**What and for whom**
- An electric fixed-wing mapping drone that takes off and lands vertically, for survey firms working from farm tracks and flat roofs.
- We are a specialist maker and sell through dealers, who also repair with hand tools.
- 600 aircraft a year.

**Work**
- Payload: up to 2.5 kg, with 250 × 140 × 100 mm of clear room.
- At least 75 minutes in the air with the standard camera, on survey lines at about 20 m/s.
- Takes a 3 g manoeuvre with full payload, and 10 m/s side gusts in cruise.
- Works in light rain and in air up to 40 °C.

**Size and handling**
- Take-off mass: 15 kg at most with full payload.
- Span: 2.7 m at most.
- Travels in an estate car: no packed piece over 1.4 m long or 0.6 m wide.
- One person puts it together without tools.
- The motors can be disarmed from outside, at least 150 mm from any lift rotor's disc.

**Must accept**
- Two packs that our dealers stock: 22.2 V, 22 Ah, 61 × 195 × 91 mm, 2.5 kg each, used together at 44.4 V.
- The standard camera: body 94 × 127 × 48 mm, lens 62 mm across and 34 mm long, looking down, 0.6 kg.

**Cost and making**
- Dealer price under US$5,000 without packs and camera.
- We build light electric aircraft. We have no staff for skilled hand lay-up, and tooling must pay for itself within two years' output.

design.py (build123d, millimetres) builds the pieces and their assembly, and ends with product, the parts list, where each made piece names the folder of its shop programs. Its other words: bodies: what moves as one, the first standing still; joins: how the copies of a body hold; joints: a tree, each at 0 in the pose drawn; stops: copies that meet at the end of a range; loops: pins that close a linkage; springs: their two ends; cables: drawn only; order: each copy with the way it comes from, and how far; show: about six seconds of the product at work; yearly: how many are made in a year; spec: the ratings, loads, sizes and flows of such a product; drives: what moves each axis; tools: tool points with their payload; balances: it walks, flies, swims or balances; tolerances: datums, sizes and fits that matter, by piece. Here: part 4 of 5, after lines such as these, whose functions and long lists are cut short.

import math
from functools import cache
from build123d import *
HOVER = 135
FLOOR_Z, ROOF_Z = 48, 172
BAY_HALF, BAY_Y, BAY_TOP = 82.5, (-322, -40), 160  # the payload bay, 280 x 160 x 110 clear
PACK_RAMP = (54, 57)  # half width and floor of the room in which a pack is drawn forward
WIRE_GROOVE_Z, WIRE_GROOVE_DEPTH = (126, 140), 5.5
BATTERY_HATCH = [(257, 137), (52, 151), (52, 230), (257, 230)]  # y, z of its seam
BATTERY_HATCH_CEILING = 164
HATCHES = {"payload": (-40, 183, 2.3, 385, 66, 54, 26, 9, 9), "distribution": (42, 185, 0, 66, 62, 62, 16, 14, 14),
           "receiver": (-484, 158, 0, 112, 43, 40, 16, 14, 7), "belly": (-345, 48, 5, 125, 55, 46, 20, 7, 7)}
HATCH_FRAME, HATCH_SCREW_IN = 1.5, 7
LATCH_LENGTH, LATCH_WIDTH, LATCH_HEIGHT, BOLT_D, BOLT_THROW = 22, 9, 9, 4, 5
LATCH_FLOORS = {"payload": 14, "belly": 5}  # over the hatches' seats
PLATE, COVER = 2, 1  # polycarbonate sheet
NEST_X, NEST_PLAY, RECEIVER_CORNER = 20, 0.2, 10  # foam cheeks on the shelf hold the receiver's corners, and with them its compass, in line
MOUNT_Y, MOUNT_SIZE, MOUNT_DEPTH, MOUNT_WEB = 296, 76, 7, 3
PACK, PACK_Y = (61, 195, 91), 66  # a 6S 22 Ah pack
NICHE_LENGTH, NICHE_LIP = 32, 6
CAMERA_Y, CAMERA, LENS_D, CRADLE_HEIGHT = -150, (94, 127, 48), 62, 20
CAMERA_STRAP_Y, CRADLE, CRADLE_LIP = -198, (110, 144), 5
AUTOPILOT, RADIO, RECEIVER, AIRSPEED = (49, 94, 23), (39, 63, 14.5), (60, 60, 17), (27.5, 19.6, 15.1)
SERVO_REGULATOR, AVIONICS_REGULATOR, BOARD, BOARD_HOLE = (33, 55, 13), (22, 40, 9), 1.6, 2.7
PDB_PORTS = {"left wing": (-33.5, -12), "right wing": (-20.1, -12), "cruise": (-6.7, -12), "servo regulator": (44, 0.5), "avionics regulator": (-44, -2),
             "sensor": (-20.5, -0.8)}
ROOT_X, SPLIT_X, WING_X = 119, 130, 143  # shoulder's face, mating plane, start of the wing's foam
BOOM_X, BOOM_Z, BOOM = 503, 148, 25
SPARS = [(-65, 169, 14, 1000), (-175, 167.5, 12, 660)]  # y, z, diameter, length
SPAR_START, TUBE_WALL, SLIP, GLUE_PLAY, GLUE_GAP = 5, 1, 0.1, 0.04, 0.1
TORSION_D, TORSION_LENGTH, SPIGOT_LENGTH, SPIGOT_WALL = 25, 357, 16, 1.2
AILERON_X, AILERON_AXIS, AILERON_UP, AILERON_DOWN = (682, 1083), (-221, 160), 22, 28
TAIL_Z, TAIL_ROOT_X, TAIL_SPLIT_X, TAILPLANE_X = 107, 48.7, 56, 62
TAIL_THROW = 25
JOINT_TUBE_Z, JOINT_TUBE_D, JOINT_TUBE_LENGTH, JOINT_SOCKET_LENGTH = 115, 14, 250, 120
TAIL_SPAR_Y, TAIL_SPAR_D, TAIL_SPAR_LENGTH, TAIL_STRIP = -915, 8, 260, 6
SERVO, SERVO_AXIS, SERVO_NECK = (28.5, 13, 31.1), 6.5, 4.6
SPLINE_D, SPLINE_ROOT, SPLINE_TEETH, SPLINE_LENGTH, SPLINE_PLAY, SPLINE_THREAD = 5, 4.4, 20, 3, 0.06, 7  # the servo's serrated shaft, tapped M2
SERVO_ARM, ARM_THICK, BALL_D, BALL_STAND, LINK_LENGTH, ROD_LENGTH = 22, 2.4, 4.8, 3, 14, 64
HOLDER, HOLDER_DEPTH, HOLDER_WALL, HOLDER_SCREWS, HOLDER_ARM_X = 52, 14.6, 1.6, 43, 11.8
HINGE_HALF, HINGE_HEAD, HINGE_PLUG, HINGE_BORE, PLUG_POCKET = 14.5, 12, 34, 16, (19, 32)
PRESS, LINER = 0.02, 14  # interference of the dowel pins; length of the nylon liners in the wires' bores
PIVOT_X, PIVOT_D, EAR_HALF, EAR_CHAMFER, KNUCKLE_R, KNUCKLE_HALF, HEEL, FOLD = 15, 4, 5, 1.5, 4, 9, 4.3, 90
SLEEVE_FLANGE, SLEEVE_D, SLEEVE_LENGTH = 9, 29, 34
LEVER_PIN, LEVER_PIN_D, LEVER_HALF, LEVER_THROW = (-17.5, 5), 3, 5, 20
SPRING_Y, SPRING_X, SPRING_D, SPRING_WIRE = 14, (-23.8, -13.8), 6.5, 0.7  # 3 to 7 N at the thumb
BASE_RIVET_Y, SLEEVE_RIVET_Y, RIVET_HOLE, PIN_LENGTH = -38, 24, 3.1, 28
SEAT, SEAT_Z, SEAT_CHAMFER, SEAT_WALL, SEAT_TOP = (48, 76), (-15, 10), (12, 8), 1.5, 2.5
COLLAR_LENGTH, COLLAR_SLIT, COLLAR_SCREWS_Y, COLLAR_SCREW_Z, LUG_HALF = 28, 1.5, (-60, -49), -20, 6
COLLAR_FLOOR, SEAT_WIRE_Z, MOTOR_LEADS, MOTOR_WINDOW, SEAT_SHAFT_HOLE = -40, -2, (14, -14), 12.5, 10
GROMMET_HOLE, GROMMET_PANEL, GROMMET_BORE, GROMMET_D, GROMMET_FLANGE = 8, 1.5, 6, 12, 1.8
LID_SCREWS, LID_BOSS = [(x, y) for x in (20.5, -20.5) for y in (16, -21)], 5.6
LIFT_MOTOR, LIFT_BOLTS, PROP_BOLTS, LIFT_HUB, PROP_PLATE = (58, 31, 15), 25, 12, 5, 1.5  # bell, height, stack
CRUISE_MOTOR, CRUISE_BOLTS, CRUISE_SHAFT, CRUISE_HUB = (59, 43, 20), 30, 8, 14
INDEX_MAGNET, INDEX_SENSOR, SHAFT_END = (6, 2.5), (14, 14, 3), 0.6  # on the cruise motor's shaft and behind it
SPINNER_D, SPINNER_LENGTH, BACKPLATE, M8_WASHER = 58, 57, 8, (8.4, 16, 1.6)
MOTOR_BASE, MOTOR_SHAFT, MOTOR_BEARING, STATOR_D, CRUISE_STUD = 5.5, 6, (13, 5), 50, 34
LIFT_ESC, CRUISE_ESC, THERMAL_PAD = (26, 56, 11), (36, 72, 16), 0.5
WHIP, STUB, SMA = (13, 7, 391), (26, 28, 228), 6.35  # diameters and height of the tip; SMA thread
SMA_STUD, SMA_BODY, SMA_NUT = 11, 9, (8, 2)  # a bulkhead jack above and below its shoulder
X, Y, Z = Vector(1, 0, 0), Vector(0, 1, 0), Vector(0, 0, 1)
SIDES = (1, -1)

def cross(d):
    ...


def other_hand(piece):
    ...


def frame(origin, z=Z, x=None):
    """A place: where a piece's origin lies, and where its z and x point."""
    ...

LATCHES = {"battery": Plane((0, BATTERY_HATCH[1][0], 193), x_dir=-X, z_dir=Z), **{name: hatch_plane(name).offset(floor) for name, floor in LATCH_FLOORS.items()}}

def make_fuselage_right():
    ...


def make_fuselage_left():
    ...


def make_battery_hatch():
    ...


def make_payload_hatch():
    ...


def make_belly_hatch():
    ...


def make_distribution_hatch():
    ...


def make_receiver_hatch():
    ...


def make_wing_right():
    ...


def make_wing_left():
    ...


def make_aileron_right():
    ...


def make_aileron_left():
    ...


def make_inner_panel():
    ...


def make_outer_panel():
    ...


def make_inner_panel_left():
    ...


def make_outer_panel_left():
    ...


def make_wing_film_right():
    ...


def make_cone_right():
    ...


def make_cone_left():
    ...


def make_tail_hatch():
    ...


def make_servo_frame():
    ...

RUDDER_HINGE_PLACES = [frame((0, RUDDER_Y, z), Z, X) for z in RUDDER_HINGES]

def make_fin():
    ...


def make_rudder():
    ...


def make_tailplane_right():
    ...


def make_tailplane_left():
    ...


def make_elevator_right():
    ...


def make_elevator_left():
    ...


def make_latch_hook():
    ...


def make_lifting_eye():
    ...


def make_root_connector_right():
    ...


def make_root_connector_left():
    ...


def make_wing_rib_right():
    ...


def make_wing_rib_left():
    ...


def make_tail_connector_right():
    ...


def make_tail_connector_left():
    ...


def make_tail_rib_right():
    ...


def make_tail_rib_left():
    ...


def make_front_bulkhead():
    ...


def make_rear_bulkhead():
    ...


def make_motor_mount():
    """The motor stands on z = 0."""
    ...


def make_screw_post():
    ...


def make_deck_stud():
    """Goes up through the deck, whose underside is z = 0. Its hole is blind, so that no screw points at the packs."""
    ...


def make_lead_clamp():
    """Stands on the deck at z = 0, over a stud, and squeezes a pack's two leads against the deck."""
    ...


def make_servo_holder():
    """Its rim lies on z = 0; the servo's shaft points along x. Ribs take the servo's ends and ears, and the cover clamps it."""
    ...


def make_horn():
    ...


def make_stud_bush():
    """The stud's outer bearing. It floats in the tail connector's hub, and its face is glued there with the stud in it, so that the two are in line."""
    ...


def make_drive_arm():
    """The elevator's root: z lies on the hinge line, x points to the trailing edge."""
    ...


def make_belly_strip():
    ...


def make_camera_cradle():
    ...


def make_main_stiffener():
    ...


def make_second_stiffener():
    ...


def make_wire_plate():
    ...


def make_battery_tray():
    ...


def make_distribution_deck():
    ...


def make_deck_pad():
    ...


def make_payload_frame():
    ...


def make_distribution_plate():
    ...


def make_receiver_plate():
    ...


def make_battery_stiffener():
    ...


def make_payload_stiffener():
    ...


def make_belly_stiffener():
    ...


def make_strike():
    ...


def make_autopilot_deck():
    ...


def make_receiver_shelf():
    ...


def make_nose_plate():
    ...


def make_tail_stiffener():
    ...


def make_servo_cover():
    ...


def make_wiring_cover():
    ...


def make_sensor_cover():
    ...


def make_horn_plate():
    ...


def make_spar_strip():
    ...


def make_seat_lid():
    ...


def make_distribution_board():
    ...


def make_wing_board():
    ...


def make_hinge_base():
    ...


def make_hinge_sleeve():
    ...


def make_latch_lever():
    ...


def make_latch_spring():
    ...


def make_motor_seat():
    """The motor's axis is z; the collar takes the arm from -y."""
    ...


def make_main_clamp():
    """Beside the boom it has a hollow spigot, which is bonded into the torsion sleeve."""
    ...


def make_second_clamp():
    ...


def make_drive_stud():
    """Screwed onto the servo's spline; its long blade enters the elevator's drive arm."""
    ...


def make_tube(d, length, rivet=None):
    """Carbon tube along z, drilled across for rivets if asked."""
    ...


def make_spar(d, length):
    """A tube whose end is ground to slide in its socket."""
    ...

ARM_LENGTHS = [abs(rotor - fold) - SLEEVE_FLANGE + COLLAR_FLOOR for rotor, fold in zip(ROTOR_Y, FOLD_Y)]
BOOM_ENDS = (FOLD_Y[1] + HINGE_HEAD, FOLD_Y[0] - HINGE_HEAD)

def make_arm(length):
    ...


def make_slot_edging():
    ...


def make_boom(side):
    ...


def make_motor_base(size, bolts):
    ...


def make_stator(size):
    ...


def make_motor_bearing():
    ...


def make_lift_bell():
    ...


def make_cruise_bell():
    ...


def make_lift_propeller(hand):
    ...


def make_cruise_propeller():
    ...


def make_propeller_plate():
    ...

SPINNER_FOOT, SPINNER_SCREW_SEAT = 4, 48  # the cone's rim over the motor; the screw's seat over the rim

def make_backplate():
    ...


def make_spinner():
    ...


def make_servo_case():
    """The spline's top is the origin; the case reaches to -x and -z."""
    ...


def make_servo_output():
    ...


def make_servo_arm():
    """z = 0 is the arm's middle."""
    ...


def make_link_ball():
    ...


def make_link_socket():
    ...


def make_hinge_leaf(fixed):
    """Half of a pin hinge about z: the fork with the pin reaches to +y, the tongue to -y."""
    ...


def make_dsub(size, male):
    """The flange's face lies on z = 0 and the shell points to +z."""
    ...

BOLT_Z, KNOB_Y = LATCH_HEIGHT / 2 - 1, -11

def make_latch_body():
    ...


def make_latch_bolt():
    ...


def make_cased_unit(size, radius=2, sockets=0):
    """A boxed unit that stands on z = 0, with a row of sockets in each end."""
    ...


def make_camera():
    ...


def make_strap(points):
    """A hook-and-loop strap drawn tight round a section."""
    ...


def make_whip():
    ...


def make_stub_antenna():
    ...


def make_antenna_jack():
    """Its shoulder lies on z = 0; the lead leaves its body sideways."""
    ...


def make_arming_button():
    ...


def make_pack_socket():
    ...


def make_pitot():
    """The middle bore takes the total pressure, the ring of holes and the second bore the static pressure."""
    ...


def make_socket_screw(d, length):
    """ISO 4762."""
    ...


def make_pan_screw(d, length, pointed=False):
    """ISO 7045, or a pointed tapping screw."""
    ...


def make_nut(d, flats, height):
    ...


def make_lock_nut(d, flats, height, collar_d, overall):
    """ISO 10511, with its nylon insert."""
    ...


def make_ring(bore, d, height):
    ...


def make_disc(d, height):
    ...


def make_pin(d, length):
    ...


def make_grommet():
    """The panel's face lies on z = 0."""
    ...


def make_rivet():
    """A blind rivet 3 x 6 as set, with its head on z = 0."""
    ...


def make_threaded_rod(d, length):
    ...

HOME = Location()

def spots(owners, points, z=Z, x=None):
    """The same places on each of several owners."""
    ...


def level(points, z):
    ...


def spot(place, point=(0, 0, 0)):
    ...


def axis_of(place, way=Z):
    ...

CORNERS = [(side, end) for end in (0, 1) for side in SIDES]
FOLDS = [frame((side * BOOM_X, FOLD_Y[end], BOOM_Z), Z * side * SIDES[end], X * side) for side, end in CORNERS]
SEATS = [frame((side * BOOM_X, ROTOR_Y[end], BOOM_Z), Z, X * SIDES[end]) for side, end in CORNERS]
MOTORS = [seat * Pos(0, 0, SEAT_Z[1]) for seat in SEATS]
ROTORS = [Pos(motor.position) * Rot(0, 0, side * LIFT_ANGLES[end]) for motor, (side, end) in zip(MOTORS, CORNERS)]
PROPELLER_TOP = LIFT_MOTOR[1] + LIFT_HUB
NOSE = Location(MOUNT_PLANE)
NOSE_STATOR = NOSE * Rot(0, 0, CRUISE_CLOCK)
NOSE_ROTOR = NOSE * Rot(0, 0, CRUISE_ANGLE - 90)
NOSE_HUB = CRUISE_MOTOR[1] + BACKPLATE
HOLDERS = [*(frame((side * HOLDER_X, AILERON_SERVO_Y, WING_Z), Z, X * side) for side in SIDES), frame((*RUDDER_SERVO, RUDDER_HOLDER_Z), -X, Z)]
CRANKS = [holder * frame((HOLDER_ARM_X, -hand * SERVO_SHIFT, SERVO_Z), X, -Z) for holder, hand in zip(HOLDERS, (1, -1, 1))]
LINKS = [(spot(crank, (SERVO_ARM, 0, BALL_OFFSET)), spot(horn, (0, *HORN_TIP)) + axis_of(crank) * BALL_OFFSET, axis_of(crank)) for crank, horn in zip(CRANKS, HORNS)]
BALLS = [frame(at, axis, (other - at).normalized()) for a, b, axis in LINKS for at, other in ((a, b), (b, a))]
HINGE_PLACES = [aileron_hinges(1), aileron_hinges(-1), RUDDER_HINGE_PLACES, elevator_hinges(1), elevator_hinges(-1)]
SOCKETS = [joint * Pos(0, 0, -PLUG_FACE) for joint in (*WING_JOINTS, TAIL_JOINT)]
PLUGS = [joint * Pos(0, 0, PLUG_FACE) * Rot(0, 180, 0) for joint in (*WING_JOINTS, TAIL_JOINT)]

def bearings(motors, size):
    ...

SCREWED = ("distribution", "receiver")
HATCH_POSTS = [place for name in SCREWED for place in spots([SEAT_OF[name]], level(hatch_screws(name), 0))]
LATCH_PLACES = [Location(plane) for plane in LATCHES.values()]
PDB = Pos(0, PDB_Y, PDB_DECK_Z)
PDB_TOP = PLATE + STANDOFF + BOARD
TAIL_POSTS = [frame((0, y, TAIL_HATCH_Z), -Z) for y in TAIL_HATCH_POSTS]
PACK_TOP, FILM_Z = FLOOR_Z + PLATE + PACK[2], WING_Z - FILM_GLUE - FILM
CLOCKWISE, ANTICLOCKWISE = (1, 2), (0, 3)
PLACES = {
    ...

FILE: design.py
    # in each fold's base and sleeve, then in each motor seat
    "Wire liner": spots(FOLDS, [(0, -LINER - 0.2, 0), (0, 0.2, 0)], Y) + spots(SEATS, [(0, COLLAR_FLOOR + 4 - LINER, SEAT_WIRE_Z)], Y),
    "Front arm": spots(FOLDS[:2], [(0, SLEEVE_FLANGE, 0)], Y, Z),
    "Rear arm": spots(FOLDS[2:], [(0, SLEEVE_FLANGE, 0)], Y, Z),
    "Motor seat": SEATS,
    "Collar screw": spots(SEATS, [(LUG_HALF, y, COLLAR_SCREW_Z) for y in COLLAR_SCREWS_Y], X),
    "Seat lid": spots(SEATS, [(0, 0, SEAT_Z[0] - COVER)], Z, X),
    "Lid screw": spots(SEATS, level(LID_SCREWS, SEAT_Z[0] - COVER), -Z),
    "Grommet": spots(SEATS, [(*MOTOR_LEADS, SEAT_Z[1] - SEAT_TOP + GROMMET_PANEL)]),
    "Thermal pad": spots(SEATS, [(0, 0, SEAT_Z[0])], Z, X),
    "Lift controller": spots(SEATS, [(0, 0, SEAT_Z[0] + THERMAL_PAD)], Z, X),
    # rotors
    "Lift motor base": MOTORS,
    "Lift stator": MOTORS,
    "Lift bearing": bearings(MOTORS, LIFT_MOTOR),
    "Lift bell": ROTORS,
    "Motor screw": spots(MOTORS, level(cross(LIFT_BOLTS), -SEAT_TOP), -Z) + spots([NOSE_STATOR], level(cross(CRUISE_BOLTS), -MOUNT_WEB), -Z),
    "Lift propeller CW": spots([ROTORS[k] for k in CLOCKWISE], [(0, 0, LIFT_MOTOR[1])], Z, X),
    "Lift propeller CCW": spots([ROTORS[k] for k in ANTICLOCKWISE], [(0, 0, LIFT_MOTOR[1])], Z, X),
    "Propeller plate": spots(ROTORS, [(0, 0, PROPELLER_TOP)], Z, X),
    "Propeller screw": spots(ROTORS, [(way * PROP_BOLTS / 2, 0, PROPELLER_TOP + PROP_PLATE) for way in SIDES]),
    "Motor mount": [NOSE],
    "Cruise motor base": [NOSE_STATOR],
    "Cruise stator": [NOSE_STATOR],
    "Cruise bearing": bearings([NOSE], CRUISE_MOTOR),
    "Cruise bell": [NOSE_ROTOR],
    "Index magnet": [NOSE_ROTOR * frame((0, 0, SHAFT_END), -Z)],
    "Index sensor": [NOSE * frame((0, 0, -MOUNT_WEB), -Z, X)],
    "Spinner backplate": [NOSE_ROTOR * Pos(0, 0, CRUISE_MOTOR[1])],
    "Cruise propeller": [NOSE_ROTOR * Pos(0, 0, NOSE_HUB)],
    "Propeller washer": [NOSE_ROTOR * Pos(0, 0, NOSE_HUB + CRUISE_HUB)],
    "Propeller nut": [NOSE_ROTOR * Pos(0, 0, NOSE_HUB + CRUISE_HUB + M8_WASHER[2])],
    "Spinner": [NOSE_ROTOR * Pos(0, 0, CRUISE_MOTOR[1] + SPINNER_FOOT)],
    "Spinner screw": [NOSE_ROTOR * Pos(0, 0, CRUISE_MOTOR[1] + SPINNER_FOOT + SPINNER_SCREW_SEAT)],
}


def copies(name, piece):
    return [Pos(0, 0, HOVER) * place * piece for place in PLACES[name]]


PACK_SECTION = [(PACK[0], FLOOR_Z), (PACK[0], PACK_TOP)]
CAMERA_SECTION = [(CRADLE[0] / 2, FLOOR_Z), (CRADLE[0] / 2, FLOOR_Z + CRADLE_HEIGHT + CRADLE_LIP), (CAMERA[0] / 2, FLOOR_Z + CRADLE_HEIGHT + CAMERA[2])]

if __name__ == "__main__":
    assembly = Compound(children=[
        *copies("Fuselage right", make_fuselage_right()),  # Fuselage right
        *copies("Fuselage left", make_fuselage_left()),  # Fuselage left
        *copies("Belly strip", make_belly_strip()),  # Belly strip
        *copies("Main stiffener", make_main_stiffener()),  # Main stiffener
        *copies("Second stiffener", make_second_stiffener()),  # Second stiffener
        *copies("Wire plate", make_wire_plate()),  # Wire plate
        *copies("Battery tray", make_battery_tray()),  # Battery tray
        *copies("Distribution deck", make_distribution_deck()),  # Distribution deck
        *copies("Distribution board", make_distribution_board()),  # Distribution board
        *copies("Deck stud", make_deck_stud()),  # Deck stud
        *copies("Deck pad", make_deck_pad()),  # Deck pad
        *copies("Board bolt", make_pan_screw(2.2, 6.5, True)),  # Board bolt
        *copies("Lead clamp", make_lead_clamp()),  # Lead clamp
        *copies("Lead clamp screw", make_pan_screw(2.2, 9.5, True)),  # Lead clamp screw
        *copies("Avionics regulator", make_cased_unit(AVIONICS_REGULATOR)),  # Avionics regulator
        *copies("Autopilot deck", make_autopilot_deck()),  # Autopilot deck
        *copies("Autopilot", make_cased_unit(AUTOPILOT, 5, 3)),  # Autopilot
        *copies("Radio", make_cased_unit(RADIO, 3, 2)),  # Radio
        *copies("Servo regulator", make_cased_unit(SERVO_REGULATOR)),  # Servo regulator
        *copies("Arming button", make_arming_button()),  # Arming button
        *copies("Receiver shelf", make_receiver_shelf()),  # Receiver shelf
        *copies("Satellite receiver", make_cased_unit(RECEIVER, RECEIVER_CORNER, 1)),  # Satellite receiver
        *copies("Nose plate", make_nose_plate()),  # Nose plate
        *copies("Cruise controller", make_cased_unit(CRUISE_ESC)),  # Cruise controller
        *copies("Tail stiffener", make_tail_stiffener()),  # Tail stiffener
        *copies("Pack", make_cased_unit(PACK, 4)),  # Pack
        *copies("Pack strap", make_strap(PACK_SECTION)),  # Pack strap
        *copies("Pack socket", make_pack_socket()),  # Pack socket
        *copies("Camera cradle", make_camera_cradle()),  # Camera cradle
        *copies("Camera", make_camera()),  # Camera
        *copies("Camera strap", make_strap(CAMERA_SECTION)),  # Camera strap
        *copies("Battery hatch", make_battery_hatch()),  # Battery hatch
        *copies("Payload hatch", make_payload_hatch()),  # Payload hatch
        *copies("Belly hatch", make_belly_hatch()),  # Belly hatch
        *copies("Distribution hatch", make_distribution_hatch()),  # Distribution hatch
        *copies("Receiver hatch", make_receiver_hatch()),  # Receiver hatch
        *copies("Payload frame", make_payload_frame()),  # Payload frame
        *copies("Distribution plate", make_distribution_plate()),  # Distribution plate
        *copies("Receiver plate", make_receiver_plate()),  # Receiver plate
        *copies("Battery stiffener", make_battery_stiffener()),  # Battery stiffener
        *copies("Payload stiffener", make_payload_stiffener()),  # Payload stiffener
        *copies("Belly stiffener", make_belly_stiffener()),  # Belly stiffener
        *copies("Latch body", make_latch_body()),  # Latch body
        *copies("Latch bolt", make_latch_bolt()),  # Latch bolt
        *copies("Strike", make_strike()),  # Strike
        *copies("Whip antenna", make_whip()),  # Whip antenna
        *copies("Stub antenna", make_stub_antenna()),  # Stub antenna
        *copies("Antenna jack", make_antenna_jack()),  # Antenna jack
        *copies("Antenna nut", make_nut(SMA, *SMA_NUT)),  # Antenna nut
        *copies("Hatch screw", make_pan_screw(2.2, 6.5, True)),  # Hatch screw
        *copies("Screw post", make_screw_post()),  # Screw post
        *copies("Main cross tube", make_tube(SPARS[0][2] + 2 * TUBE_WALL, 2 * SPLIT_X)),  # Main cross tube
        *copies("Second cross tube", make_tube(SPARS[1][2] + 2 * TUBE_WALL, 2 * SPLIT_X)),  # Second cross tube
        *copies("Tail socket tube", make_tube(JOINT_TUBE_D + 2 * TUBE_WALL, JOINT_SOCKET_LENGTH)),  # Tail socket tube
        *copies("Tail joint tube", make_spar(JOINT_TUBE_D, JOINT_TUBE_LENGTH)),  # Tail joint tube
        *copies("Tailplane tube", make_tube(TAIL_SPAR_D + 2 * TUBE_WALL, 2 * TAIL_ROOT_X)),  # Tailplane tube
        *copies("Root connector right", make_root_connector_right()),  # Root connector right
        *copies("Root connector left", make_root_connector_left()),  # Root connector left
        *copies("Wing rib right", make_wing_rib_right()),  # Wing rib right
        *copies("Wing rib left", make_wing_rib_left()),  # Wing rib left
        *copies("Tail connector right", make_tail_connector_right()),  # Tail connector right
        *copies("Tail connector left", make_tail_connector_left()),  # Tail connector left
        *copies("Tail rib right", make_tail_rib_right()),  # Tail rib right
        *copies("Tail rib left", make_tail_rib_left()),  # Tail rib left
        *copies("Front bulkhead", make_front_bulkhead()),  # Front bulkhead
        *copies("Rear bulkhead", make_rear_bulkhead()),  # Rear bulkhead
        *copies("Latch hook", make_latch_hook()),  # Latch hook
        *copies("Lifting eye", make_lifting_eye()),  # Lifting eye
        *copies("Wing socket", make_dsub("B", False)),  # Wing socket
        *copies("Wing plug", make_dsub("B", True)),  # Wing plug
        *copies("Tail socket", make_dsub("E", False)),  # Tail socket
        *copies("Tail plug", make_dsub("E", True)),  # Tail plug
        *copies("Plug screw", make_pan_screw(2.2, 6.5, True)),  # Plug screw
        *copies("Wing right", make_wing_right()),  # Wing right
        *copies("Wing left", make_wing_left()),  # Wing left
        *copies("Aileron right", make_aileron_right()),  # Aileron right
        *copies("Aileron left", make_aileron_left()),  # Aileron left
        *copies("Main spar", make_spar(*SPARS[0][2:])),  # Main spar
        *copies("Second spar", make_spar(*SPARS[1][2:])),  # Second spar
        *copies("Torsion sleeve", make_tube(TORSION_D, TORSION_LENGTH)),  # Torsion sleeve
        *copies("Inner panel", make_inner_panel()),  # Inner panel
        *copies("Outer panel", make_outer_panel()),  # Outer panel
        *copies("Inner panel left", make_inner_panel_left()),  # Inner panel left
        *copies("Outer panel left", make_outer_panel_left()),  # Outer panel left
        *copies("Wing film right", make_wing_film_right()),  # Wing film right
        *copies("Wing film left", other_hand(make_wing_film_right())),  # Wing film left
        *copies("Wing board", make_wing_board()),  # Wing board
        *copies("Wing board screw", make_pan_screw(2.2, 6.5, True)),  # Wing board screw
        *copies("Wiring cover", make_wiring_cover()),  # Wiring cover
        *copies("Wiring cover screw", make_pan_screw(2.2, 6.5, True)),  # Wiring cover screw
        *copies("Sensor cover", make_sensor_cover()),  # Sensor cover
        *copies("Sensor cover screw", make_pan_screw(2.2, 6.5, True)),  # Sensor cover screw
        *copies("Pitot tube", make_pitot()),  # Pitot tube
        *copies("Airspeed sensor", make_cased_unit(AIRSPEED)),  # Airspeed sensor
        *copies("Cone right", make_cone_right()),  # Cone right
        *copies("Cone left", make_cone_left()),  # Cone left
        *copies("Tail hatch", make_tail_hatch()),  # Tail hatch
        *copies("Servo frame", make_servo_frame()),  # Servo frame
        *copies("Ear screw", make_pan_screw(2.2, 6.5, True)),  # Ear screw
        *copies("Fin", make_fin()),  # Fin
        *copies("Rudder", make_rudder()),  # Rudder
        *copies("Tailplane right", make_tailplane_right()),  # Tailplane right
        *copies("Tailplane left", make_tailplane_left()),  # Tailplane left
        *copies("Elevator right", make_elevator_right()),  # Elevator right
        *copies("Elevator left", make_elevator_left()),  # Elevator left
        *copies("Tail spar", make_spar(TAIL_SPAR_D, TAIL_SPAR_LENGTH)),  # Tail spar
        *copies("Spar strip", make_spar_strip()),  # Spar strip
        *copies("Drive stud", make_drive_stud()),  # Drive stud
        *copies("Stud bush", make_stud_bush()),  # Stud bush
        *copies("Stud screw", make_socket_screw(2, 8)),  # Stud screw

        *copies("Drive arm", make_drive_arm()),  # Drive arm
        *copies("Servo case", make_servo_case()),  # Servo case
        *copies("Servo output", make_servo_output()),  # Servo output
        *copies("Servo holder", make_servo_holder()),  # Servo holder
        *copies("Servo cover", make_servo_cover()),  # Servo cover
        *copies("Servo cover screw", make_pan_screw(2.2, 6.5, True)),  # Servo cover screw
        *copies("Servo arm", make_servo_arm()),  # Servo arm
        *copies("Servo arm screw", make_pan_screw(2, 6)),  # Servo arm screw
        *copies("Horn", make_horn()),  # Horn
        *copies("Horn plate", make_horn_plate()),  # Horn plate
        *copies("Aileron horn screw", make_pan_screw(2.2, 13, True)),  # Aileron horn screw
        *copies("Rudder horn screw", make_pan_screw(2.2, 9.5, True)),  # Rudder horn screw
        *copies("Link ball", make_link_ball()),  # Link ball
        *copies("Link socket", make_link_socket()),  # Link socket
        *copies("Link screw", make_pan_screw(2, 10)),  # Link screw
        *copies("Link nut", make_lock_nut(2, 4, 1.6, 3.8, 2.2)),  # Link nut
        *copies("Push rod", make_threaded_rod(2, ROD_LENGTH)),  # Push rod
        *copies("Jam nut", make_nut(2, 4, 1)),  # Jam nut
        *copies("Hinge fork", make_hinge_leaf(True)),  # Hinge fork
        *copies("Hinge tongue", make_hinge_leaf(False)),  # Hinge tongue
        *copies("Boom right", make_boom(1)),  # Boom right
        *copies("Boom left", make_boom(-1)),  # Boom left
        *copies("Slot edging", make_slot_edging()),  # Slot edging
        *copies("Main clamp", make_main_clamp()),  # Main clamp
        *copies("Second clamp", make_second_clamp()),  # Second clamp
        *copies("Boom screw", make_socket_screw(3, 6)),  # Boom screw
        *copies("Hinge base", make_hinge_base()),  # Hinge base
        *copies("Hinge sleeve", make_hinge_sleeve()),  # Hinge sleeve
        *copies("Latch lever", make_latch_lever()),  # Latch lever
        *copies("Latch spring", make_latch_spring()),  # Latch spring
        *copies("Pivot pin", make_pin(PIVOT_D, PIN_LENGTH)),  # Pivot pin
        *copies("Lever pin", make_pin(LEVER_PIN_D, PIN_LENGTH)),  # Lever pin
        *copies("Rivet", make_rivet()),  # Rivet
        *copies("Wire liner", make_ring(HINGE_BORE - 2, HINGE_BORE - GLUE_PLAY, LINER)),  # Wire liner
        *copies("Front arm", make_arm(ARM_LENGTHS[0])),  # Front arm
        *copies("Rear arm", make_arm(ARM_LENGTHS[1])),  # Rear arm
        *copies("Motor seat", make_motor_seat()),  # Motor seat
        *copies("Collar screw", make_socket_screw(3, 12)),  # Collar screw
        *copies("Seat lid", make_seat_lid()),  # Seat lid
        *copies("Lid screw", make_pan_screw(2, 6)),  # Lid screw
        *copies("Grommet", make_grommet()),  # Grommet
        *copies("Thermal pad", make_cased_unit((*LIFT_ESC[:2], THERMAL_PAD), 0.2)),  # Thermal pad
        *copies("Lift controller", make_cased_unit(LIFT_ESC)),  # Lift controller
        *copies("Lift motor base", make_motor_base(LIFT_MOTOR, LIFT_BOLTS)),  # Lift motor base
        *copies("Lift stator", make_stator(LIFT_MOTOR)),  # Lift stator
        *copies("Lift bearing", make_motor_bearing()),  # Lift bearing
        *copies("Lift bell", make_lift_bell()),  # Lift bell
        *copies("Motor screw", make_socket_screw(3, 8)),  # Motor screw
        *copies("Lift propeller CW", make_lift_propeller(-1)),  # Lift propeller CW
        *copies("Lift propeller CCW", make_lift_propeller(1)),  # Lift propeller CCW
        *copies("Propeller plate", make_propeller_plate()),  # Propeller plate
        *copies("Propeller screw", make_socket_screw(3, 12)),  # Propeller screw
        *copies("Motor mount", make_motor_mount()),  # Motor mount
        *copies("Cruise motor base", make_motor_base(CRUISE_MOTOR, CRUISE_BOLTS)),  # Cruise motor base
        *copies("Cruise stator", make_stator(CRUISE_MOTOR)),  # Cruise stator
        *copies("Cruise bearing", make_motor_bearing()),  # Cruise bearing
        *copies("Cruise bell", make_cruise_bell()),  # Cruise bell
        *copies("Index magnet", make_disc(*INDEX_MAGNET)),  # Index magnet
        *copies("Index sensor", make_cased_unit(INDEX_SENSOR, 1)),  # Index sensor
        *copies("Spinner backplate", make_backplate()),  # Spinner backplate
        *copies("Cruise propeller", make_cruise_propeller()),  # Cruise propeller
        *copies("Propeller washer", make_ring(*M8_WASHER)),  # Propeller washer
        *copies("Propeller nut", make_lock_nut(8, 13, 6.8, 12.2, 9.2)),  # Propeller nut
        *copies("Spinner", make_spinner()),  # Spinner
        *copies("Spinner screw", make_socket_screw(3, 25)),  # Spinner screw
    ])


# ---------------------------------------------------------------- Pieces
def made(material, finish, *names):
    return {name: {"folder": name.lower().replace(" ", "_"), "material": material, "finish": finish} for name in names}


def bought(name, finish, grams, material=None, **more):
    return {"bought": name, "finish": finish, "grams": grams, **({"material": material} if material else {}), **more}


def carbon(d, length, form="tube"):
    girth = (4 if form == "square tube" else math.pi) * (d - TUBE_WALL)
    return bought(f"carbon {form} {d:g} x {d - 2 * TUBE_WALL:g} x {length:g}", "black plastic", round(girth * TUBE_WALL * length * 0.00155), "carbon fibre")


def thread(d, pitch, start, end, male=False):
    return {"male": male, "d": d, "pitch": pitch, "from": list(start), "to": list(end)}


def foot_threads(bolts):
    return [thread(3, 0.5, (x, y, 0), (x, y, MOTOR_BASE)) for x, y in cross(bolts)]


HANDS = ("right", "left")
LIFT_MOTOR_NAME = "brushless outrunner motor 5015, 220 KV, 44.4 V 530 W"
CRUISE_MOTOR_NAME = "brushless outrunner motor 5120, 190 KV, 44.4 V 680 W"
SERVO_NAME = "digital servo 23 g, metal gears, 6 V, 0.37 N m"
BLACK, STEEL = "black plastic", "stainless steel"
SMA_THREAD = thread(SMA, 0.7, (0, 0, SMA_NUT[1] + 0.5), (0, 0, SMA_STUD - HATCH_FRAME + 0.5))  # SMA, 1/4-36
STUD_TOP = CRUISE_MOTOR[1] + CRUISE_STUD

PIECES = {
    **made("foam", "white plastic", *(f"{name} {hand}" for name in ("Fuselage", "Wing", "Aileron", "Cone", "Tailplane", "Elevator") for hand in HANDS), "Fin", "Rudder",
           *(f"{name} hatch" for name in ("Battery", "Payload", "Belly", "Distribution", "Receiver", "Tail")), "Inner panel", "Outer panel", "Inner panel left",
           "Outer panel left", "Spar strip"),
    **made("foam", BLACK, "Belly strip", "Camera cradle", "Deck pad"),
    **made("PA6-GF30", BLACK, *(f"{name} {hand}" for name in ("Root connector", "Wing rib", "Tail connector", "Tail rib") for hand in HANDS), "Front bulkhead",
           "Rear bulkhead", "Motor mount", "Screw post", "Servo holder", "Servo frame", "Horn", "Drive arm", "Deck stud", "Lead clamp", "Stud bush"),
    **made("PC", BLACK, "Main stiffener", "Second stiffener", "Wire plate", "Battery tray", "Distribution deck", "Payload frame", "Distribution plate", "Receiver plate",
           "Strike", "Servo cover", "Wiring cover", "Sensor cover", "Horn plate"),
    **made("plywood", "plywood", "Battery stiffener", "Payload stiffener", "Belly stiffener", "Autopilot deck", "Receiver shelf", "Nose plate", "Tail stiffener"),
    **made("aluminium 6061-T6", "#1c1c1e anodised aluminium", "Hinge base", "Hinge sleeve", "Latch lever", "Motor seat", "Seat lid", "Main clamp", "Second clamp", "Drive stud",
           "Latch hook", "Lifting eye"),
    **made("stainless steel 304", STEEL, "Latch spring"),
    **made("FR4", "green plastic", "Distribution board", "Wing board"),
    "Main cross tube": carbon(SPARS[0][2] + 2 * TUBE_WALL, 2 * SPLIT_X),
    "Second cross tube": carbon(SPARS[1][2] + 2 * TUBE_WALL, 2 * SPLIT_X),
    "Tail socket tube": carbon(JOINT_TUBE_D + 2 * TUBE_WALL, JOINT_SOCKET_LENGTH),
    "Tail joint tube": carbon(JOINT_TUBE_D, JOINT_TUBE_LENGTH),
    "Tailplane tube": carbon(TAIL_SPAR_D + 2 * TUBE_WALL, 2 * TAIL_ROOT_X),
    "Main spar": carbon(*SPARS[0][2:], "tube, 720 MPa in bending,"),
    "Second spar": carbon(*SPARS[1][2:], "tube, 720 MPa in bending,"),
    "Torsion sleeve": carbon(TORSION_D, TORSION_LENGTH, "tube, laid at +-45 degrees,"),
    "Tail spar": carbon(TAIL_SPAR_D, TAIL_SPAR_LENGTH),
    "Front arm": carbon(BOOM, ARM_LENGTHS[0]),
    "Rear arm": carbon(BOOM, ARM_LENGTHS[1]),
    **{f"Boom {hand}": carbon(BOOM, BOOM_ENDS[1] - BOOM_ENDS[0], "square tube") for hand in HANDS},
    "Lift motor base": bought(LIFT_MOTOR_NAME, "black paint", 32, "aluminium", threads=foot_threads(LIFT_BOLTS)),
    "Lift stator": bought(LIFT_MOTOR_NAME, "copper", 105),
    "Lift bearing": bought(LIFT_MOTOR_NAME, STEEL, 3),
    "Lift bell": bought(LIFT_MOTOR_NAME, "black paint", 78, "steel",
                        threads=[thread(3, 0.5, (way * PROP_BOLTS / 2, 0, LIFT_MOTOR[1]), (way * PROP_BOLTS / 2, 0, LIFT_MOTOR[1] - 6.5)) for way in SIDES]),
    "Cruise motor base": bought(CRUISE_MOTOR_NAME, "black paint", 40, "aluminium", threads=foot_threads(CRUISE_BOLTS)),
    "Cruise stator": bought(CRUISE_MOTOR_NAME, "copper", 165),
    "Cruise bearing": bought(CRUISE_MOTOR_NAME, STEEL, 3),
    "Cruise bell": bought(CRUISE_MOTOR_NAME, "black paint", 113, "steel", threads=[thread(CRUISE_SHAFT, 1.25, (0, 0, STUD_TOP), (0, 0, STUD_TOP - 16), True),
                                                                                  thread(3, 0.5, (0, 0, STUD_TOP), (0, 0, STUD_TOP - 10))]),
    "Lift propeller CW": bought("carbon propeller 20 x 6.8 in, clockwise", BLACK, 39, "carbon fibre"),
    "Lift propeller CCW": bought("carbon propeller 20 x 6.8 in, anticlockwise", BLACK, 39, "carbon fibre"),
    "Propeller plate": bought("propeller cover plate 20 x 1.5, two holes at 12", "black paint", 1, "aluminium"),
    "Cruise propeller": bought("propeller 18 x 12 in, glass-filled nylon", "dark grey plastic", 82, "PA6-GF30"),
    "Spinner backplate": bought("spinner backplate 58, bore 8", "aluminium", 18, "aluminium"),
    "Spinner": bought("spinner cone 58, aluminium", "chrome", 24, "aluminium"),
    "Lift controller": bought("brushless speed controller 12S 40 A, CAN", BLACK, 53),
    # in hover with the full payload, 11 A, up to 20 W pass 0.3 K/W of pad and 1.6 K/W from lid and seat into the rotor's wash: the controller runs 38 K over the air
    "Thermal pad": bought("thermal pad 26 x 56 x 0.5, adhesive both sides, 1.2 W/m K", "light grey plastic", 1.4),
    "Cruise controller": bought("brushless speed controller 12S 60 A, with propeller lock", BLACK, 85),
    "Index magnet": bought("diametral magnet 6 x 2.5", STEEL, 0.5),
    "Index sensor": bought("magnetic angle sensor 14 x 14, 5 V", BLACK, 1),
    "Servo case": bought(SERVO_NAME, BLACK, 20),
    "Servo output": bought(SERVO_NAME, "brass", 3, threads=[thread(2, 0.4, (0, 0, 0), (0, 0, -SPLINE_THREAD))]),
    "Servo arm": bought("servo arm 22, spline 5", BLACK, 1, "PA6"),
    "Link ball": bought("ball link M2, ball 4.8", "brass", 0.4),
    "Link socket": bought("ball link M2, ball 4.8", BLACK, 0.3, threads=[thread(2, 0.4, (LINK_LENGTH, 0, 0), (6, 0, 0))]),
    "Hinge fork": bought("pin hinge 4 x 26, nylon", "dark grey plastic", 0.2, "PA6"),
    "Hinge tongue": bought("pin hinge 4 x 26, nylon", "dark grey plastic", 0.2, "PA6"),
    "Latch body": bought("sprung hatch latch 22 x 9, bolt 4", "white plastic", 1.5, "PA6"),
    "Latch bolt": bought("sprung hatch latch 22 x 9, bolt 4", "light grey plastic", 1),
    # a pair of 40 A contacts for each lift motor's 36 A peak
    "Wing socket": bought("D-sub 9W4 socket, 4 x 40 A and 5 signals", STEEL, 14),
    "Wing plug": bought("D-sub 9W4 plug, 4 x 40 A and 5 signals", STEEL, 14),
    "Tail socket": bought("D-sub DE-9 socket", STEEL, 5),
    "Tail plug": bought("D-sub DE-9 plug", STEEL, 5),
    # a flight pack has no cut-off of its own: the board fuses it, and the autopilot watches its voltage and current
    "Pack": bought("lithium polymer pack 6S 22 Ah 25C, 22.2 V, with QS8 plug and balance leads", "dark grey plastic", 2490),
    "Pack socket": bought("QS8-S anti-spark socket, 110 A, 300 A peak", BLACK, 18),
    **{f"Wing film {hand}": bought("self-adhesive PET reinforcing film 0.1, from the roll", "white plastic", 30, "PET", flexible=True) for hand in HANDS},
    "Slot edging": bought("nylon edging strip 0.8 x 2.5, cut to 120", BLACK, 0.3, "PA6"),
    "Pack strap": bought("hook-and-loop strap 20 x 500", "black fabric", 9, "fabric"),
    "Camera strap": bought("hook-and-loop strap 20 x 400", "black fabric", 7, "fabric"),
    "Camera": bought("full-frame mapping camera with lens and its own cell", BLACK, 600),
    "Autopilot": bought("autopilot 94 x 49 x 23, 5 V 2.5 W", "dark grey plastic", 62),
    "Radio": bought("telemetry radio 902-928 MHz, 5 V 1 W", "aluminium", 108),
    "Satellite receiver": bought("satellite receiver with compass 60 x 60 x 17, 5 V", BLACK, 54),
    "Airspeed sensor": bought("differential airspeed sensor, CAN, 5 V", BLACK, 10.8),
    "Pitot tube": bought("pitot-static tube 5 x 150", "aluminium", 7, "aluminium"),
    "Servo regulator": bought("switching regulator 12S to 6 V 10 A", "blue plastic", 57),
    "Avionics regulator": bought("switching regulator 12S to 5 V 3 A", BLACK, 14),
    "Arming button": bought("latching arming button 12 mm with lamp, IP65", "light grey plastic", 5),
    "Whip antenna": bought("whip antenna 900 MHz, SMA", BLACK, 22, threads=[SMA_THREAD]),
    "Stub antenna": bought("helical satellite antenna, SMA", BLACK, 19, threads=[SMA_THREAD]),
    "Antenna jack": bought("SMA bulkhead jack, right angle, 11 mm thread, on RG178", "brass", 3, "brass", threads=[thread(SMA, 0.7, (0, 0, SMA_STUD), (0, 0, 0), True)]),
    "Antenna nut": bought("SMA panel nut 1/4-36", "brass", 0.5, "brass", threads=[thread(SMA, 0.7, (0, 0, 0), (0, 0, 2))]),
    "Grommet": bought("rubber grommet for an 8 mm hole, 8 x 6, 1.5 mm panel", "black rubber", 0.5, "rubber"),
    "Wire liner": bought("nylon tube 16 x 14, cut to 14", BLACK, 0.75, "PA6"),
    "Rivet": bought("blind rivet 3 x 6, dome, aluminium, grip 1.5 to 3.5", "black paint", 0.3, "aluminium", set=True),
    "Pivot pin": {"bought": f"ISO2338 {PIVOT_D}x{PIN_LENGTH}", "finish": STEEL},
    "Lever pin": {"bought": f"ISO2338 {LEVER_PIN_D}x{PIN_LENGTH}", "finish": STEEL},
    # every screw that goes into metal is set with medium thread-locker, which isn't listed as a join
    **{name: {"bought": standard, "finish": "blackened steel"} for standard, names in {
        "TAPPING 2.2x6.5": ["Plug screw", "Hatch screw", "Wing board screw", "Wiring cover screw", "Sensor cover screw", "Servo cover screw", "Ear screw", "Board bolt"],
        "TAPPING 2.2x9.5": ["Rudder horn screw", "Lead clamp screw"], "TAPPING 2.2x13": ["Aileron horn screw"], "ISO7045 M2x6": ["Lid screw", "Servo arm screw"],
        "ISO7045 M2x10": ["Link screw"], "ISO4762 M2x8": ["Stud screw"], "ISO4762 M3x6": ["Boom screw"],
        "ISO4762 M3x8": ["Motor screw"], "ISO4762 M3x12": ["Collar screw", "Propeller screw"], "ISO4762 M3x25": ["Spinner screw"],
        "ISO10511 M2": ["Link nut"], "ISO4035 M2": ["Jam nut"], "ISO7040 M8": ["Propeller nut"], "ISO7089 M8": ["Propeller washer"],
        f"ROD M2x{ROD_LENGTH}": ["Push rod"]}.items() for name in names},
}


# ---------------------------------------------------------------- Mechanism
def one(name, k=0):
    return f"{name}-{k + 1}"


def every(*names, share=0, of=1):
    """The copies of some pieces, or one of several equal shares of them."""
    return [one(name, k) for name in names for k in range(share * len(PLACES[name]) // of, (share + 1) * len(PLACES[name]) // of)]


def xyz(vector):
    return [round(v, 4) + 0 for v in Vector(vector)]


def aloft(place, point=(0, 0, 0)):
    return xyz(spot(place, point) + Z * HOVER)


# "glue" is thin double-sided tape under the clamped servos, the cruise controller, regulators and avionics, so that they can be prised off
BODIES, JOINS, JOINTS, STOPS, LOOPS, SPRINGS, DRIVES = {"airframe": []}, [], [], [], [], [], []


def join(how, host, *guests):
    JOINS.extend([guest, host, how] for guest in guests)


def joint(name, on, members, place, way=Z, point=(0, 0, 0), kind="hinge", **more):
    """A body, and the joint of the same name that moves it."""
    BODIES[name] = members
    JOINTS.append({"name": name, "type": kind, "on": on, "moves": name, "at": aloft(place, point), "axis": xyz(axis_of(place, way)), **more})


def put(names, way=Z, travel=40):
    return {"put": names, "from": xyz(way), "travel": travel}


def along(names, *moves):
    return {"put": names, "path": [xyz(move) for move in moves]}


def seat(names, travel=20, way=Z):
    """Steps that bring copies in along an axis of their own."""
    ways = {}
    for name in names:
        piece, number = name.rsplit("-", 1)
        ways.setdefault(tuple(xyz(axis_of(PLACES[piece][int(number) - 1], way))), []).append(name)
    return [put(alike, axis, travel) for axis, alike in ways.items()]


def group(name, steps, way=Z, travel=40, **how):
    """What is built aside, and the step that brings it in."""
    return [{"group": name, "steps": steps}, {"put": [f"@{name}"], **how} if how else put([f"@{name}"], way, travel)]


def plug_steps(copy, k):
    return [*seat([copy]), *seat(every("Plug screw", share=k, of=6))]


def hook_steps(host, catch, numbers):
    hooks = [one("Latch hook", k) for k in numbers]
    join("glue", host, *hooks)
    join("snap", catch, *hooks)
    return seat(hooks, 20, -X)


def hinge_steps(surface, host, k, way):
    """Glues a surface's pin hinges into it; returns the step and the leaves that move."""
    first = sum(map(len, HINGE_PLACES[:k]))
    numbers = range(first, first + len(HINGE_PLACES[k]))
    forks, tongues = ([one(name, n) for n in numbers] for name in ("Hinge fork", "Hinge tongue"))
    join("glue", host, *forks)
    join("glue", surface, *tongues)
    return put(forks + tongues, way, 20), tongues


SERVO_TORQUE, SERVO_SPEED = 0.37, 460


def linked_surface(name, k, surface, host, hinge_line, throw):
    """An aileron or the rudder with its servo, rod and hinges; returns the steps that fit them."""
    case, output, arm, holder, horn, plate = (one(piece, k) for piece in ("Servo case", "Servo output", "Servo arm", "Servo holder", "Horn", "Horn plate"))
    screw, arm_screw, push_rod = every("Aileron horn screw", "Rudder horn screw")[k], one("Servo arm screw", k), one("Push rod", k)
    balls, sockets, bolts, nuts, jam_nuts = (every(piece, share=k, of=3) for piece in ("Link ball", "Link socket", "Link screw", "Link nut", "Jam nut"))
    out, (_, horn_ball, pin) = axis_of(HOLDERS[k], -Z), LINKS[k]
    hinges, tongues = hinge_steps(surface, host, k, axis_of(hinge_line[0], X))
    join("glue", host, holder)
    join("glue", holder, case)
    join("glue", surface, horn, plate)
    joint(name, "airframe", [surface, horn, plate, screw, balls[1], bolts[1], nuts[1], *tongues], *hinge_line, range=throw)
    joint(f"{name} servo", "airframe", [output, arm, arm_screw, balls[0], bolts[0], nuts[0]], CRANKS[k], range=[-50, 50])
    joint(f"{name} rod", f"{name} servo", [push_rod, *sockets, *jam_nuts], BALLS[2 * k], range=[-60, 60])
    LOOPS.append({"between": [f"{name} rod", name], "type": "ball", "at": aloft(HOME, horn_ball), "axis": xyz(pin)})
    ratio = (horn_ball - hinge_line[0].position).dot(out) / SERVO_ARM
    DRIVES.append({"joint": name, "by": [case, output], "rated": round(SERVO_TORQUE * ratio / 2, 2), "peak": round(SERVO_TORQUE * ratio, 2), "speed": round(SERVO_SPEED / ratio)})
    ends = [axis_of(BALLS[2 * k + n], -X) for n in (0, 1)]
    link = [put([push_rod]), *(put(names, ends[n], 20) for n in (0, 1) for names in ([jam_nuts[n]], [sockets[n], balls[n]]))]
    return [put([holder], out), *group(f"{name} servo", [put([case, output]), *seat([arm]), *seat([arm_screw])], out), put([one("Servo cover", k)], out),
            *seat(every("Servo cover screw", share=k, of=3)),
            *group(name, [put([surface]), put([horn], out), put([plate], -out), *seat([screw]), hinges], -Y, 30),
            *group(f"{name} link", link, pin, 20), *seat(bolts), *seat(nuts, 8)]


def fold_steps(k):
    """One folding arm with its rotor; returns the steps that build it on the boom."""
    _, end = CORNERS[k]
    corner, fold = f"{HANDS[k % 2]} {('front', 'rear')[end]}", FOLDS[k]
    base, sleeve, lever, spring, pivot, pin, seat_, lid, controller, bell_, plate = (one(piece, k) for piece in (
        "Hinge base", "Hinge sleeve", "Latch lever", "Latch spring", "Pivot pin", "Lever pin", "Motor seat", "Seat lid", "Lift controller", "Lift bell", "Propeller plate"))
    arm, boom, rivets = one(("Front arm", "Rear arm")[end], k % 2), one(f"Boom {HANDS[k % 2]}"), every("Rivet", share=k, of=4)
    motor, motor_screws = every("Lift motor base", "Lift stator", "Lift bearing", share=k, of=4), every("Motor screw", share=k, of=5)
    collar_screws, lid_screws, propeller_screws = (every(piece, share=k, of=4) for piece in ("Collar screw", "Lid screw", "Propeller screw"))
    propeller, grommet, pad = one("Lift propeller CW" if k in CLOCKWISE else "Lift propeller CCW", end), one("Grommet", k), one("Thermal pad", k)
    liners = [one("Wire liner", n) for n in (2 * k, 2 * k + 1, 8 + k)]
    join("glue", base, boom, liners[0])
    join("glue", sleeve, arm, liners[1])
    join("glue", seat_, liners[2])
    join("press", base, pivot)
    join("press", sleeve, pin)
    join("clamp", arm, seat_)
    join("glue", pad, lid, controller)
    joint(f"{corner} arm", "airframe", [sleeve, pin, spring, arm, seat_, grommet, lid, pad, controller, *liners[1:], *rivets[2:], *motor, *motor_screws, *collar_screws, *lid_screws],
          fold, -Z, (PIVOT_X, 0, 0), range=[0, FOLD], after={f"{corner} latch": LEVER_THROW}, holds_by=[lever, base])
    joint(f"{corner} latch", f"{corner} arm", [lever], fold, -Z, (*LEVER_PIN, 0), range=[0, LEVER_THROW])
    joint(f"{corner} rotor", f"{corner} arm", [bell_, propeller, plate, *propeller_screws], MOTORS[k], -Z if k in CLOCKWISE else Z)
    STOPS.extend({"joint": f"{corner} arm", "at": at, "between": [sleeve, base]} for at in (0, FOLD))
    STOPS.extend({"joint": f"{corner} latch", "at": at, "between": [lever, sleeve]} for at in (0, LEVER_THROW))
    SPRINGS.append({"copy": spring, "from": [f"{corner} latch", aloft(fold, (SPRING_X[0], SPRING_Y, 0))], "to": [f"{corner} arm", aloft(fold, (SPRING_X[1], SPRING_Y, 0))]})
    DRIVES.append({"joint": f"{corner} rotor", "by": [motor[1], bell_], "rated": 0.9, "peak": 1.6, "speed": 9770 * 6})  # 530 W at 85 % and 4700 rpm
    outward = axis_of(fold, Y)
    pod = [put([seat_]), put(liners[2:], -outward), put([grommet]), put([*motor, bell_]), *seat(motor_screws),
           *group(f"{corner} controller", [put([lid]), put([pad]), put([controller])], -Z), *seat(lid_screws)]
    return [put([base], outward, 45), *seat(rivets[:2]), put(liners[:1], outward), put([sleeve], outward), *seat([pivot], 32), *seat([spring], 15, -Z),
            *seat([lever], 20, -X), *seat([pin], 32), put(liners[1:2], outward), put([arm], outward), *seat(rivets[2:]), *group(f"{corner} pod", pod, outward), *seat(collar_screws), put([propeller]), put([plate]), *seat(propeller_screws)]


def wing_steps(k):
    side, hand = SIDES[k], HANDS[k]
    wing, rib, connector, boom, aileron = (one(f"{piece} {hand}") for piece in ("Wing", "Wing rib", "Root connector", "Boom", "Aileron"))
    spars, clamps = (every(*pieces, share=k, of=2) for pieces in (("Main spar", "Second spar"), ("Main clamp", "Second clamp")))
    panels, sleeve = [one(f"{piece} panel" + " left" * k) for piece in ("Inner", "Outer")], one("Torsion sleeve", k)
    posts = [one("Screw post", len(HATCH_POSTS) + 10 * k + n) for n in range(10)]
    film, edging, cover = one(f"Wing film {hand}"), one("Slot edging", k), one("Sensor cover", k)
    join("glue", boom, edging)
    join("glue", wing, rib, *spars, *panels, *posts, film)
    join("glue", rib, *spars)
    join("glue", sleeve, wing, rib, clamps[0])
    steps = [put([wing])]
    for n, (spar, clamp) in enumerate(zip(spars, clamps)):
        join("glue", spar, clamp)
        steps += group(f"{hand} spar {n + 1}", [put([spar]), put([clamp], X * side, 540), *([] if n else [put([sleeve], -X * side, 500)])], -Z, 50)
    sensor = [put([cover], -Z)]
    if side > 0:
        join("glue", wing, one("Pitot tube"))
        join("glue", cover, one("Airspeed sensor"))
        sensor = [put(every("Pitot tube"), Y, 100), *group("sensor", [put([cover]), put(every("Airspeed sensor"))], -Z)]
    boom_steps = [put([boom]), put([edging], -X * side), *fold_steps(k), *fold_steps(k + 2)]
    return steps + [
        *group(f"{hand} rib", [put([rib]), *plug_steps(one("Wing plug", k), 3 + k), *hook_steps(rib, connector, (2 * k, 2 * k + 1))], -X * side, 150),
        *seat(posts), put(panels, -Z), {"put": [film], "in_place": "wound"}, *sensor, *seat(every("Sensor cover screw", share=k, of=2)),
        put([one("Wing board", k)], -Z), *seat(every("Wing board screw", share=k, of=2), 30),
        *linked_surface(f"{hand} aileron", k, aileron, wing, (HINGE_PLACES[k][0], Z), [-AILERON_DOWN, AILERON_UP]),
        *group(f"{hand} boom", boom_steps, path=[xyz(-Z * 8), xyz(-Z * 90)]), *seat(every("Boom screw", share=k, of=2), 35),
        put([one("Wiring cover", k)], -Z), *seat(every("Wiring cover screw", share=k, of=2))]


def tail_steps():
    cones, fin, bulkhead_, joint_tube, cross_tube = [one(f"Cone {hand}") for hand in HANDS], one("Fin"), one("Rear bulkhead"), one("Tail joint tube"), one("Tailplane tube")
    join("glue", cones[0], cones[1])
    join("glue", bulkhead_, joint_tube)
    carrier, hatch, posts = one("Servo frame"), one("Tail hatch"), every("Screw post")[-len(TAIL_POSTS):]
    join("glue", cones[0], *posts)
    join("glue", carrier, hatch)
    servos, tailplanes = [put([hatch]), put([carrier])], []
    for k, (side, hand, cone) in enumerate(zip(SIDES, HANDS, cones)):
        plane, elevator, rib, connector = (one(f"{piece} {hand}") for piece in ("Tailplane", "Elevator", "Tail rib", "Tail connector"))
        case, output = one("Servo case", 3 + k), one("Servo output", 3 + k)
        stud, bush, screw, arm, spar, strip = every("Drive stud", "Stud bush", "Stud screw", "Drive arm", "Tail spar", "Spar strip", share=k, of=2)
        hinges, tongues = hinge_steps(elevator, plane, 3 + k, Y)
        join("glue", cone, connector, bulkhead_, joint_tube, cross_tube, fin)
        join("glue", plane, rib, spar, strip)
        join("glue", rib, spar)
        join("glue", connector, cross_tube, bush)
        join("glue", elevator, arm)
        joint(f"{hand} elevator", "airframe", [elevator, arm, stud, screw, output, *tongues], HINGE_PLACES[3 + k][0], range=[-TAIL_THROW, TAIL_THROW])
        DRIVES.append({"joint": f"{hand} elevator", "by": [case, output], "rated": round(SERVO_TORQUE / 2, 2), "peak": SERVO_TORQUE, "speed": SERVO_SPEED})
        servos += [put([case, output]), *seat(every("Ear screw", share=k, of=2))]
        tailplanes += [*group(f"{hand} tail connector", [put([connector]), put([bush], -X * side)], X * side), *seat([stud], 40), *seat([screw], 40)]
        tailplanes += [*group(f"{hand} tailplane", [
            put([plane]), put([spar], -Z), put([strip], -Z), *group(f"{hand} tail rib", [put([rib]), *hook_steps(rib, connector, [4 + k])], -X * side, 70),
            *group(f"{hand} elevator", [put([elevator]), put([arm], -X * side), hinges], -Y, 30)], X * side, 70)]
    return [put(cones[:1]), put([joint_tube], -X), put(cones[1:], -X, 70), put([cross_tube], X, 110), *seat(posts),
            *group("elevator servos", servos, -Z), *seat(every("Hatch screw", share=2, of=3), 30),
            *group("rear bulkhead", [put([bulkhead_]), *plug_steps(one("Tail plug"), 5), *hook_steps(bulkhead_, one("Front bulkhead"), (6, 7))], Y, 135),
            *group("fin", [put([fin]), *linked_surface("rudder", 2, one("Rudder"), fin, (RUDDER_HINGE_PLACES[0], Z), [-TAIL_THROW, TAIL_THROW])]), *tailplanes]


def fuselage_steps():
    halves = [one(f"Fuselage {hand}") for hand in HANDS]
    trapped = every("Battery tray", "Camera cradle", "Autopilot deck", "Receiver shelf", "Tail stiffener")
    tubes, socket, bulkhead_, deck = every("Main cross tube", "Second cross tube"), one("Tail socket tube"), one("Front bulkhead"), one("Distribution deck")
    posts = every("Screw post")[:len(HATCH_POSTS)]
    join("glue", halves[0], halves[1], *posts, *every("Strike", "Arming button"))
    join("glue", one("Tail stiffener"), socket)
    join("glue", bulkhead_, socket)
    join("glue", deck, *every("Avionics regulator", "Deck stud", "Deck pad"))
    join("glue", one("Nose plate"), one("Cruise controller"))
    join("glue", one("Receiver shelf"), one("Satellite receiver"))
    join("glue", one("Autopilot deck"), *every("Autopilot", "Radio", "Servo regulator"))
    join("glue", one("Motor mount"), one("Index sensor"))
    join("glue", one("Cruise bell"), one("Index magnet"))
    walls, roots = [], []
    for k, (side, hand, half) in enumerate(zip(SIDES, HANDS, halves)):
        plates, connector, eyes = every("Main stiffener", "Second stiffener", "Wire plate", share=k, of=2), one(f"Root connector {hand}"), every("Lifting eye", share=k, of=2)
        join("glue", half, *plates, *trapped, *tubes, *every("Motor mount", "Nose plate", "Payload frame"), bulkhead_, connector, one("Belly strip", k))
        join("rests", half, one("Pack socket", k))
        join("glue", plates[0], deck, tubes[0])
        join("glue", plates[1], tubes[1])
        join("glue", connector, *eyes, *tubes)
        walls.append([put([half]), put(plates, -X * side, 100)])
        roots += group(f"{hand} root", [put([connector]), *plug_steps(one("Wing socket", k), k), put(eyes, X * side)], X * side)
    motor = every("Cruise motor base", "Cruise stator", "Cruise bearing", "Cruise bell")
    drive = [put(motor), put(every("Index magnet"), -Y), put(every("Motor mount"), -Y), *seat(every("Motor screw", share=4, of=5)), put(every("Index sensor"), -Y)]
    carrier = [put([deck]), put(every("Deck stud"), -Z), put(every("Deck pad"), -Z), put(every("Avionics regulator"))]
    # board, controller and avionics go in through the hatches, the way that they come out again
    fitting = [along(every("Distribution board"), Z * 1.5, Y * 90, Z * 70), *seat(every("Board bolt"), 50), put(every("Lead clamp")), *seat(every("Lead clamp screw"), 50),
               *(along([one("Pack socket", k)], -X * side * (NICHE_LIP + 1), Z * 80) for k, side in enumerate(SIDES)),
               along(every("Cruise controller"), Z * 30, -Y * 70, Z * 130),
               put(every("Satellite receiver"), Z, 60), along(every("Radio"), Z, X * 40, Z * 90), along(every("Servo regulator"), Z, -X * 40, Z * 90),
               *seat(every("Arming button"), 30), along(every("Autopilot"), Z, Y * 30, Z * 90)]
    return [*walls[0], *group("distribution deck", carrier, -X, 100), *group("nose drive", drive, -X, 60), put(every("Nose plate"), -X, 60), put(trapped, -X, 100),
            *group("left half", walls[1], -X, 110), *seat(posts), *seat(every("Strike"), 40, Y), *seat(every("Payload frame"), 40),
            put(every("Belly strip"), -Z), put([socket], -Y, 130), *group("front bulkhead", [put([bulkhead_]), *plug_steps(one("Tail socket"), 2)], -Y),
            put(tubes, X, 270), *roots, *fitting]

def hatch_steps():
    steps = []
    for k, name in enumerate(LATCHES):
        hatch, strip, body, bolt = one(f"{name.title()} hatch"), one(f"{name.title()} stiffener"), one("Latch body", k), one("Latch bolt", k)
        place, length = LATCH_PLACES[k], HATCHES[name][3] if name in HATCHES else BATTERY_HATCH[0][0] - BATTERY_HATCH[1][0]
        out, onward = axis_of(place), axis_of(place, Y)
        join("glue", hatch, strip, body)
        joint(f"{name} bolt", "airframe", [bolt], place, -Y, (0, KNOB_Y, BOLT_Z), "slide", range=[0, BOLT_THROW])  # its spring is inside the bought latch
        STOPS.extend({"joint": f"{name} bolt", "at": at, "between": [bolt, body]} for at in (0, BOLT_THROW))
        tongue = aloft(place, (0, -length, BATTERY_HATCH_CEILING - place.position.Z) if name == "battery" else (0, -length, -LATCH_FLOORS[name]))
        steps += [*group(f"{name} hatch", [put([hatch]), put([strip], -out)], turn={"at": tongue, "axis": xyz(axis_of(place, X)), "angle": 14},
                         path=[xyz(onward * 12 + out * 3), xyz(out * 40)]), along([body, bolt], -onward * BOLT_THROW, out * 30)]
    for k, (name, antenna) in enumerate(zip(SCREWED, every("Whip antenna", "Stub antenna"))):
        hatch, plate = one(f"{name.title()} hatch"), one(f"{name.title()} plate")
        join("glue", hatch, plate)
        steps += [*group(f"{name} hatch", [put([plate]), put([one("Antenna jack", k)], -Z), *seat([one("Antenna nut", k)]), put([hatch]), put([antenna])]),
                  *seat(every("Hatch screw", share=k, of=3), 30)]
    return steps


def load_steps():
    """Packs and camera go in through their hatches and are strapped down."""
    for pack in every("Pack"):
        join("tie", pack, *every("Pack strap"))
    join("tie", one("Camera strap"), one("Camera"), one("Camera cradle"))
    lift, draw, shift = Z * (PACK_RAMP[1] + 1 - FLOOR_Z - PLATE), Y * (BATTERY_HATCH[1][0] + 0.5 - PACK_Y + PACK[1] / 2), X * 9
    return [along([one("Pack", 1)], X * PACK[0] / 2, lift, draw, Z * 160), {**along([one("Pack")], -shift, lift, draw, Z * 160), "aside": {one("Pack", 1): xyz(-shift)}},
            {"put": every("Pack strap"), "in_place": "tied"},
            along(every("Camera"), Z * 40, -Y * 102, Z * 140), {"put": every("Camera strap"), "in_place": "tied"}]


NOSE_STACK = every("Spinner backplate", "Cruise propeller", "Propeller washer", "Propeller nut", "Spinner", "Spinner screw")
# the controller reads the magnet on the shaft's end, and turns the propeller level and holds it there for take-off and landing
joint("cruise propeller", "airframe", [*every("Cruise bell", "Index magnet"), *NOSE_STACK], NOSE)
DRIVES.append({"joint": "cruise propeller", "by": every("Cruise stator", "Cruise bell"), "rated": 1.1, "peak": 2.3, "speed": 8440 * 6})
ORDER = [*fuselage_steps(), *group("tail", tail_steps(), -Y, 130), *group("right wing", wing_steps(0), X, 140), *group("left wing", wing_steps(1), -X, 140),
         *load_steps(), *hatch_steps(), *(put([copy], Y, 60) for copy in NOSE_STACK)]


# ---------------------------------------------------------------- Cables
# The leads' ends aren't drawn: keyed plugs, bullets on the motors' phases, and on the supply leads ring lugs, plus and minus of different sizes
# Lugs and bullets pass liners, grommets and tunnels one by one, so that the looms are soldered on the bench. Each has 25 mm of slack in the boom for the fold.
CABLES = []
SERVO_FOOT = HOLDER_ARM_X - 0.2 - SERVO[2]


def cable(d, colour, points, shift=(0, 0, 0), arm=None, fold_at=0):
    """A lead through points of the airframe; from number fold_at on they lie on a folding arm."""
    way = [Vector(point) + Vector(shift) + Z * HOVER for point in points]
    headings = [(way[min(k + 1, len(way) - 1)] - point).normalized() + (point - way[max(k - 1, 0)]).normalized() if 0 < k < len(way) - 1 else
                way[k + (k == 0)] - way[k - (k > 0)] for k, point in enumerate(way)]
    CABLES.append({"d": d, "finish": f"{colour} rubber", "through": [[arm if arm and k >= fold_at else "airframe", xyz(point), xyz(heading.normalized())]
                                                                    for k, (point, heading) in enumerate(zip(way, headings))]})


def servo_lead(points, across):
    """Minus, plus and signal side by side."""
    for k, colour in enumerate(("brown", "red", "orange")):
        cable(1, colour, points, across * (k - 1))


def sided(side, points):
    return [(side * x, y, z) for x, y, z in points]


def port(name, dx=0, dy=0, dz=2.5):
    return tuple(spot(PDB, (PDB_PORTS[name][0] + dx, PDB_PORTS[name][1] + dy, PDB_TOP + dz)))


def grooved(side, z, front):
    """The way from the autopilot's deck into a side wall's groove, and forward in it."""
    x = BAY_HALF + WIRE_GROOVE_DEPTH / 2
    return sided(side, [(40, -326, z + 2), (72, -319, z), (x, -303, z), (x, -280, z), (x, front - 12, z), (x, front, z)])
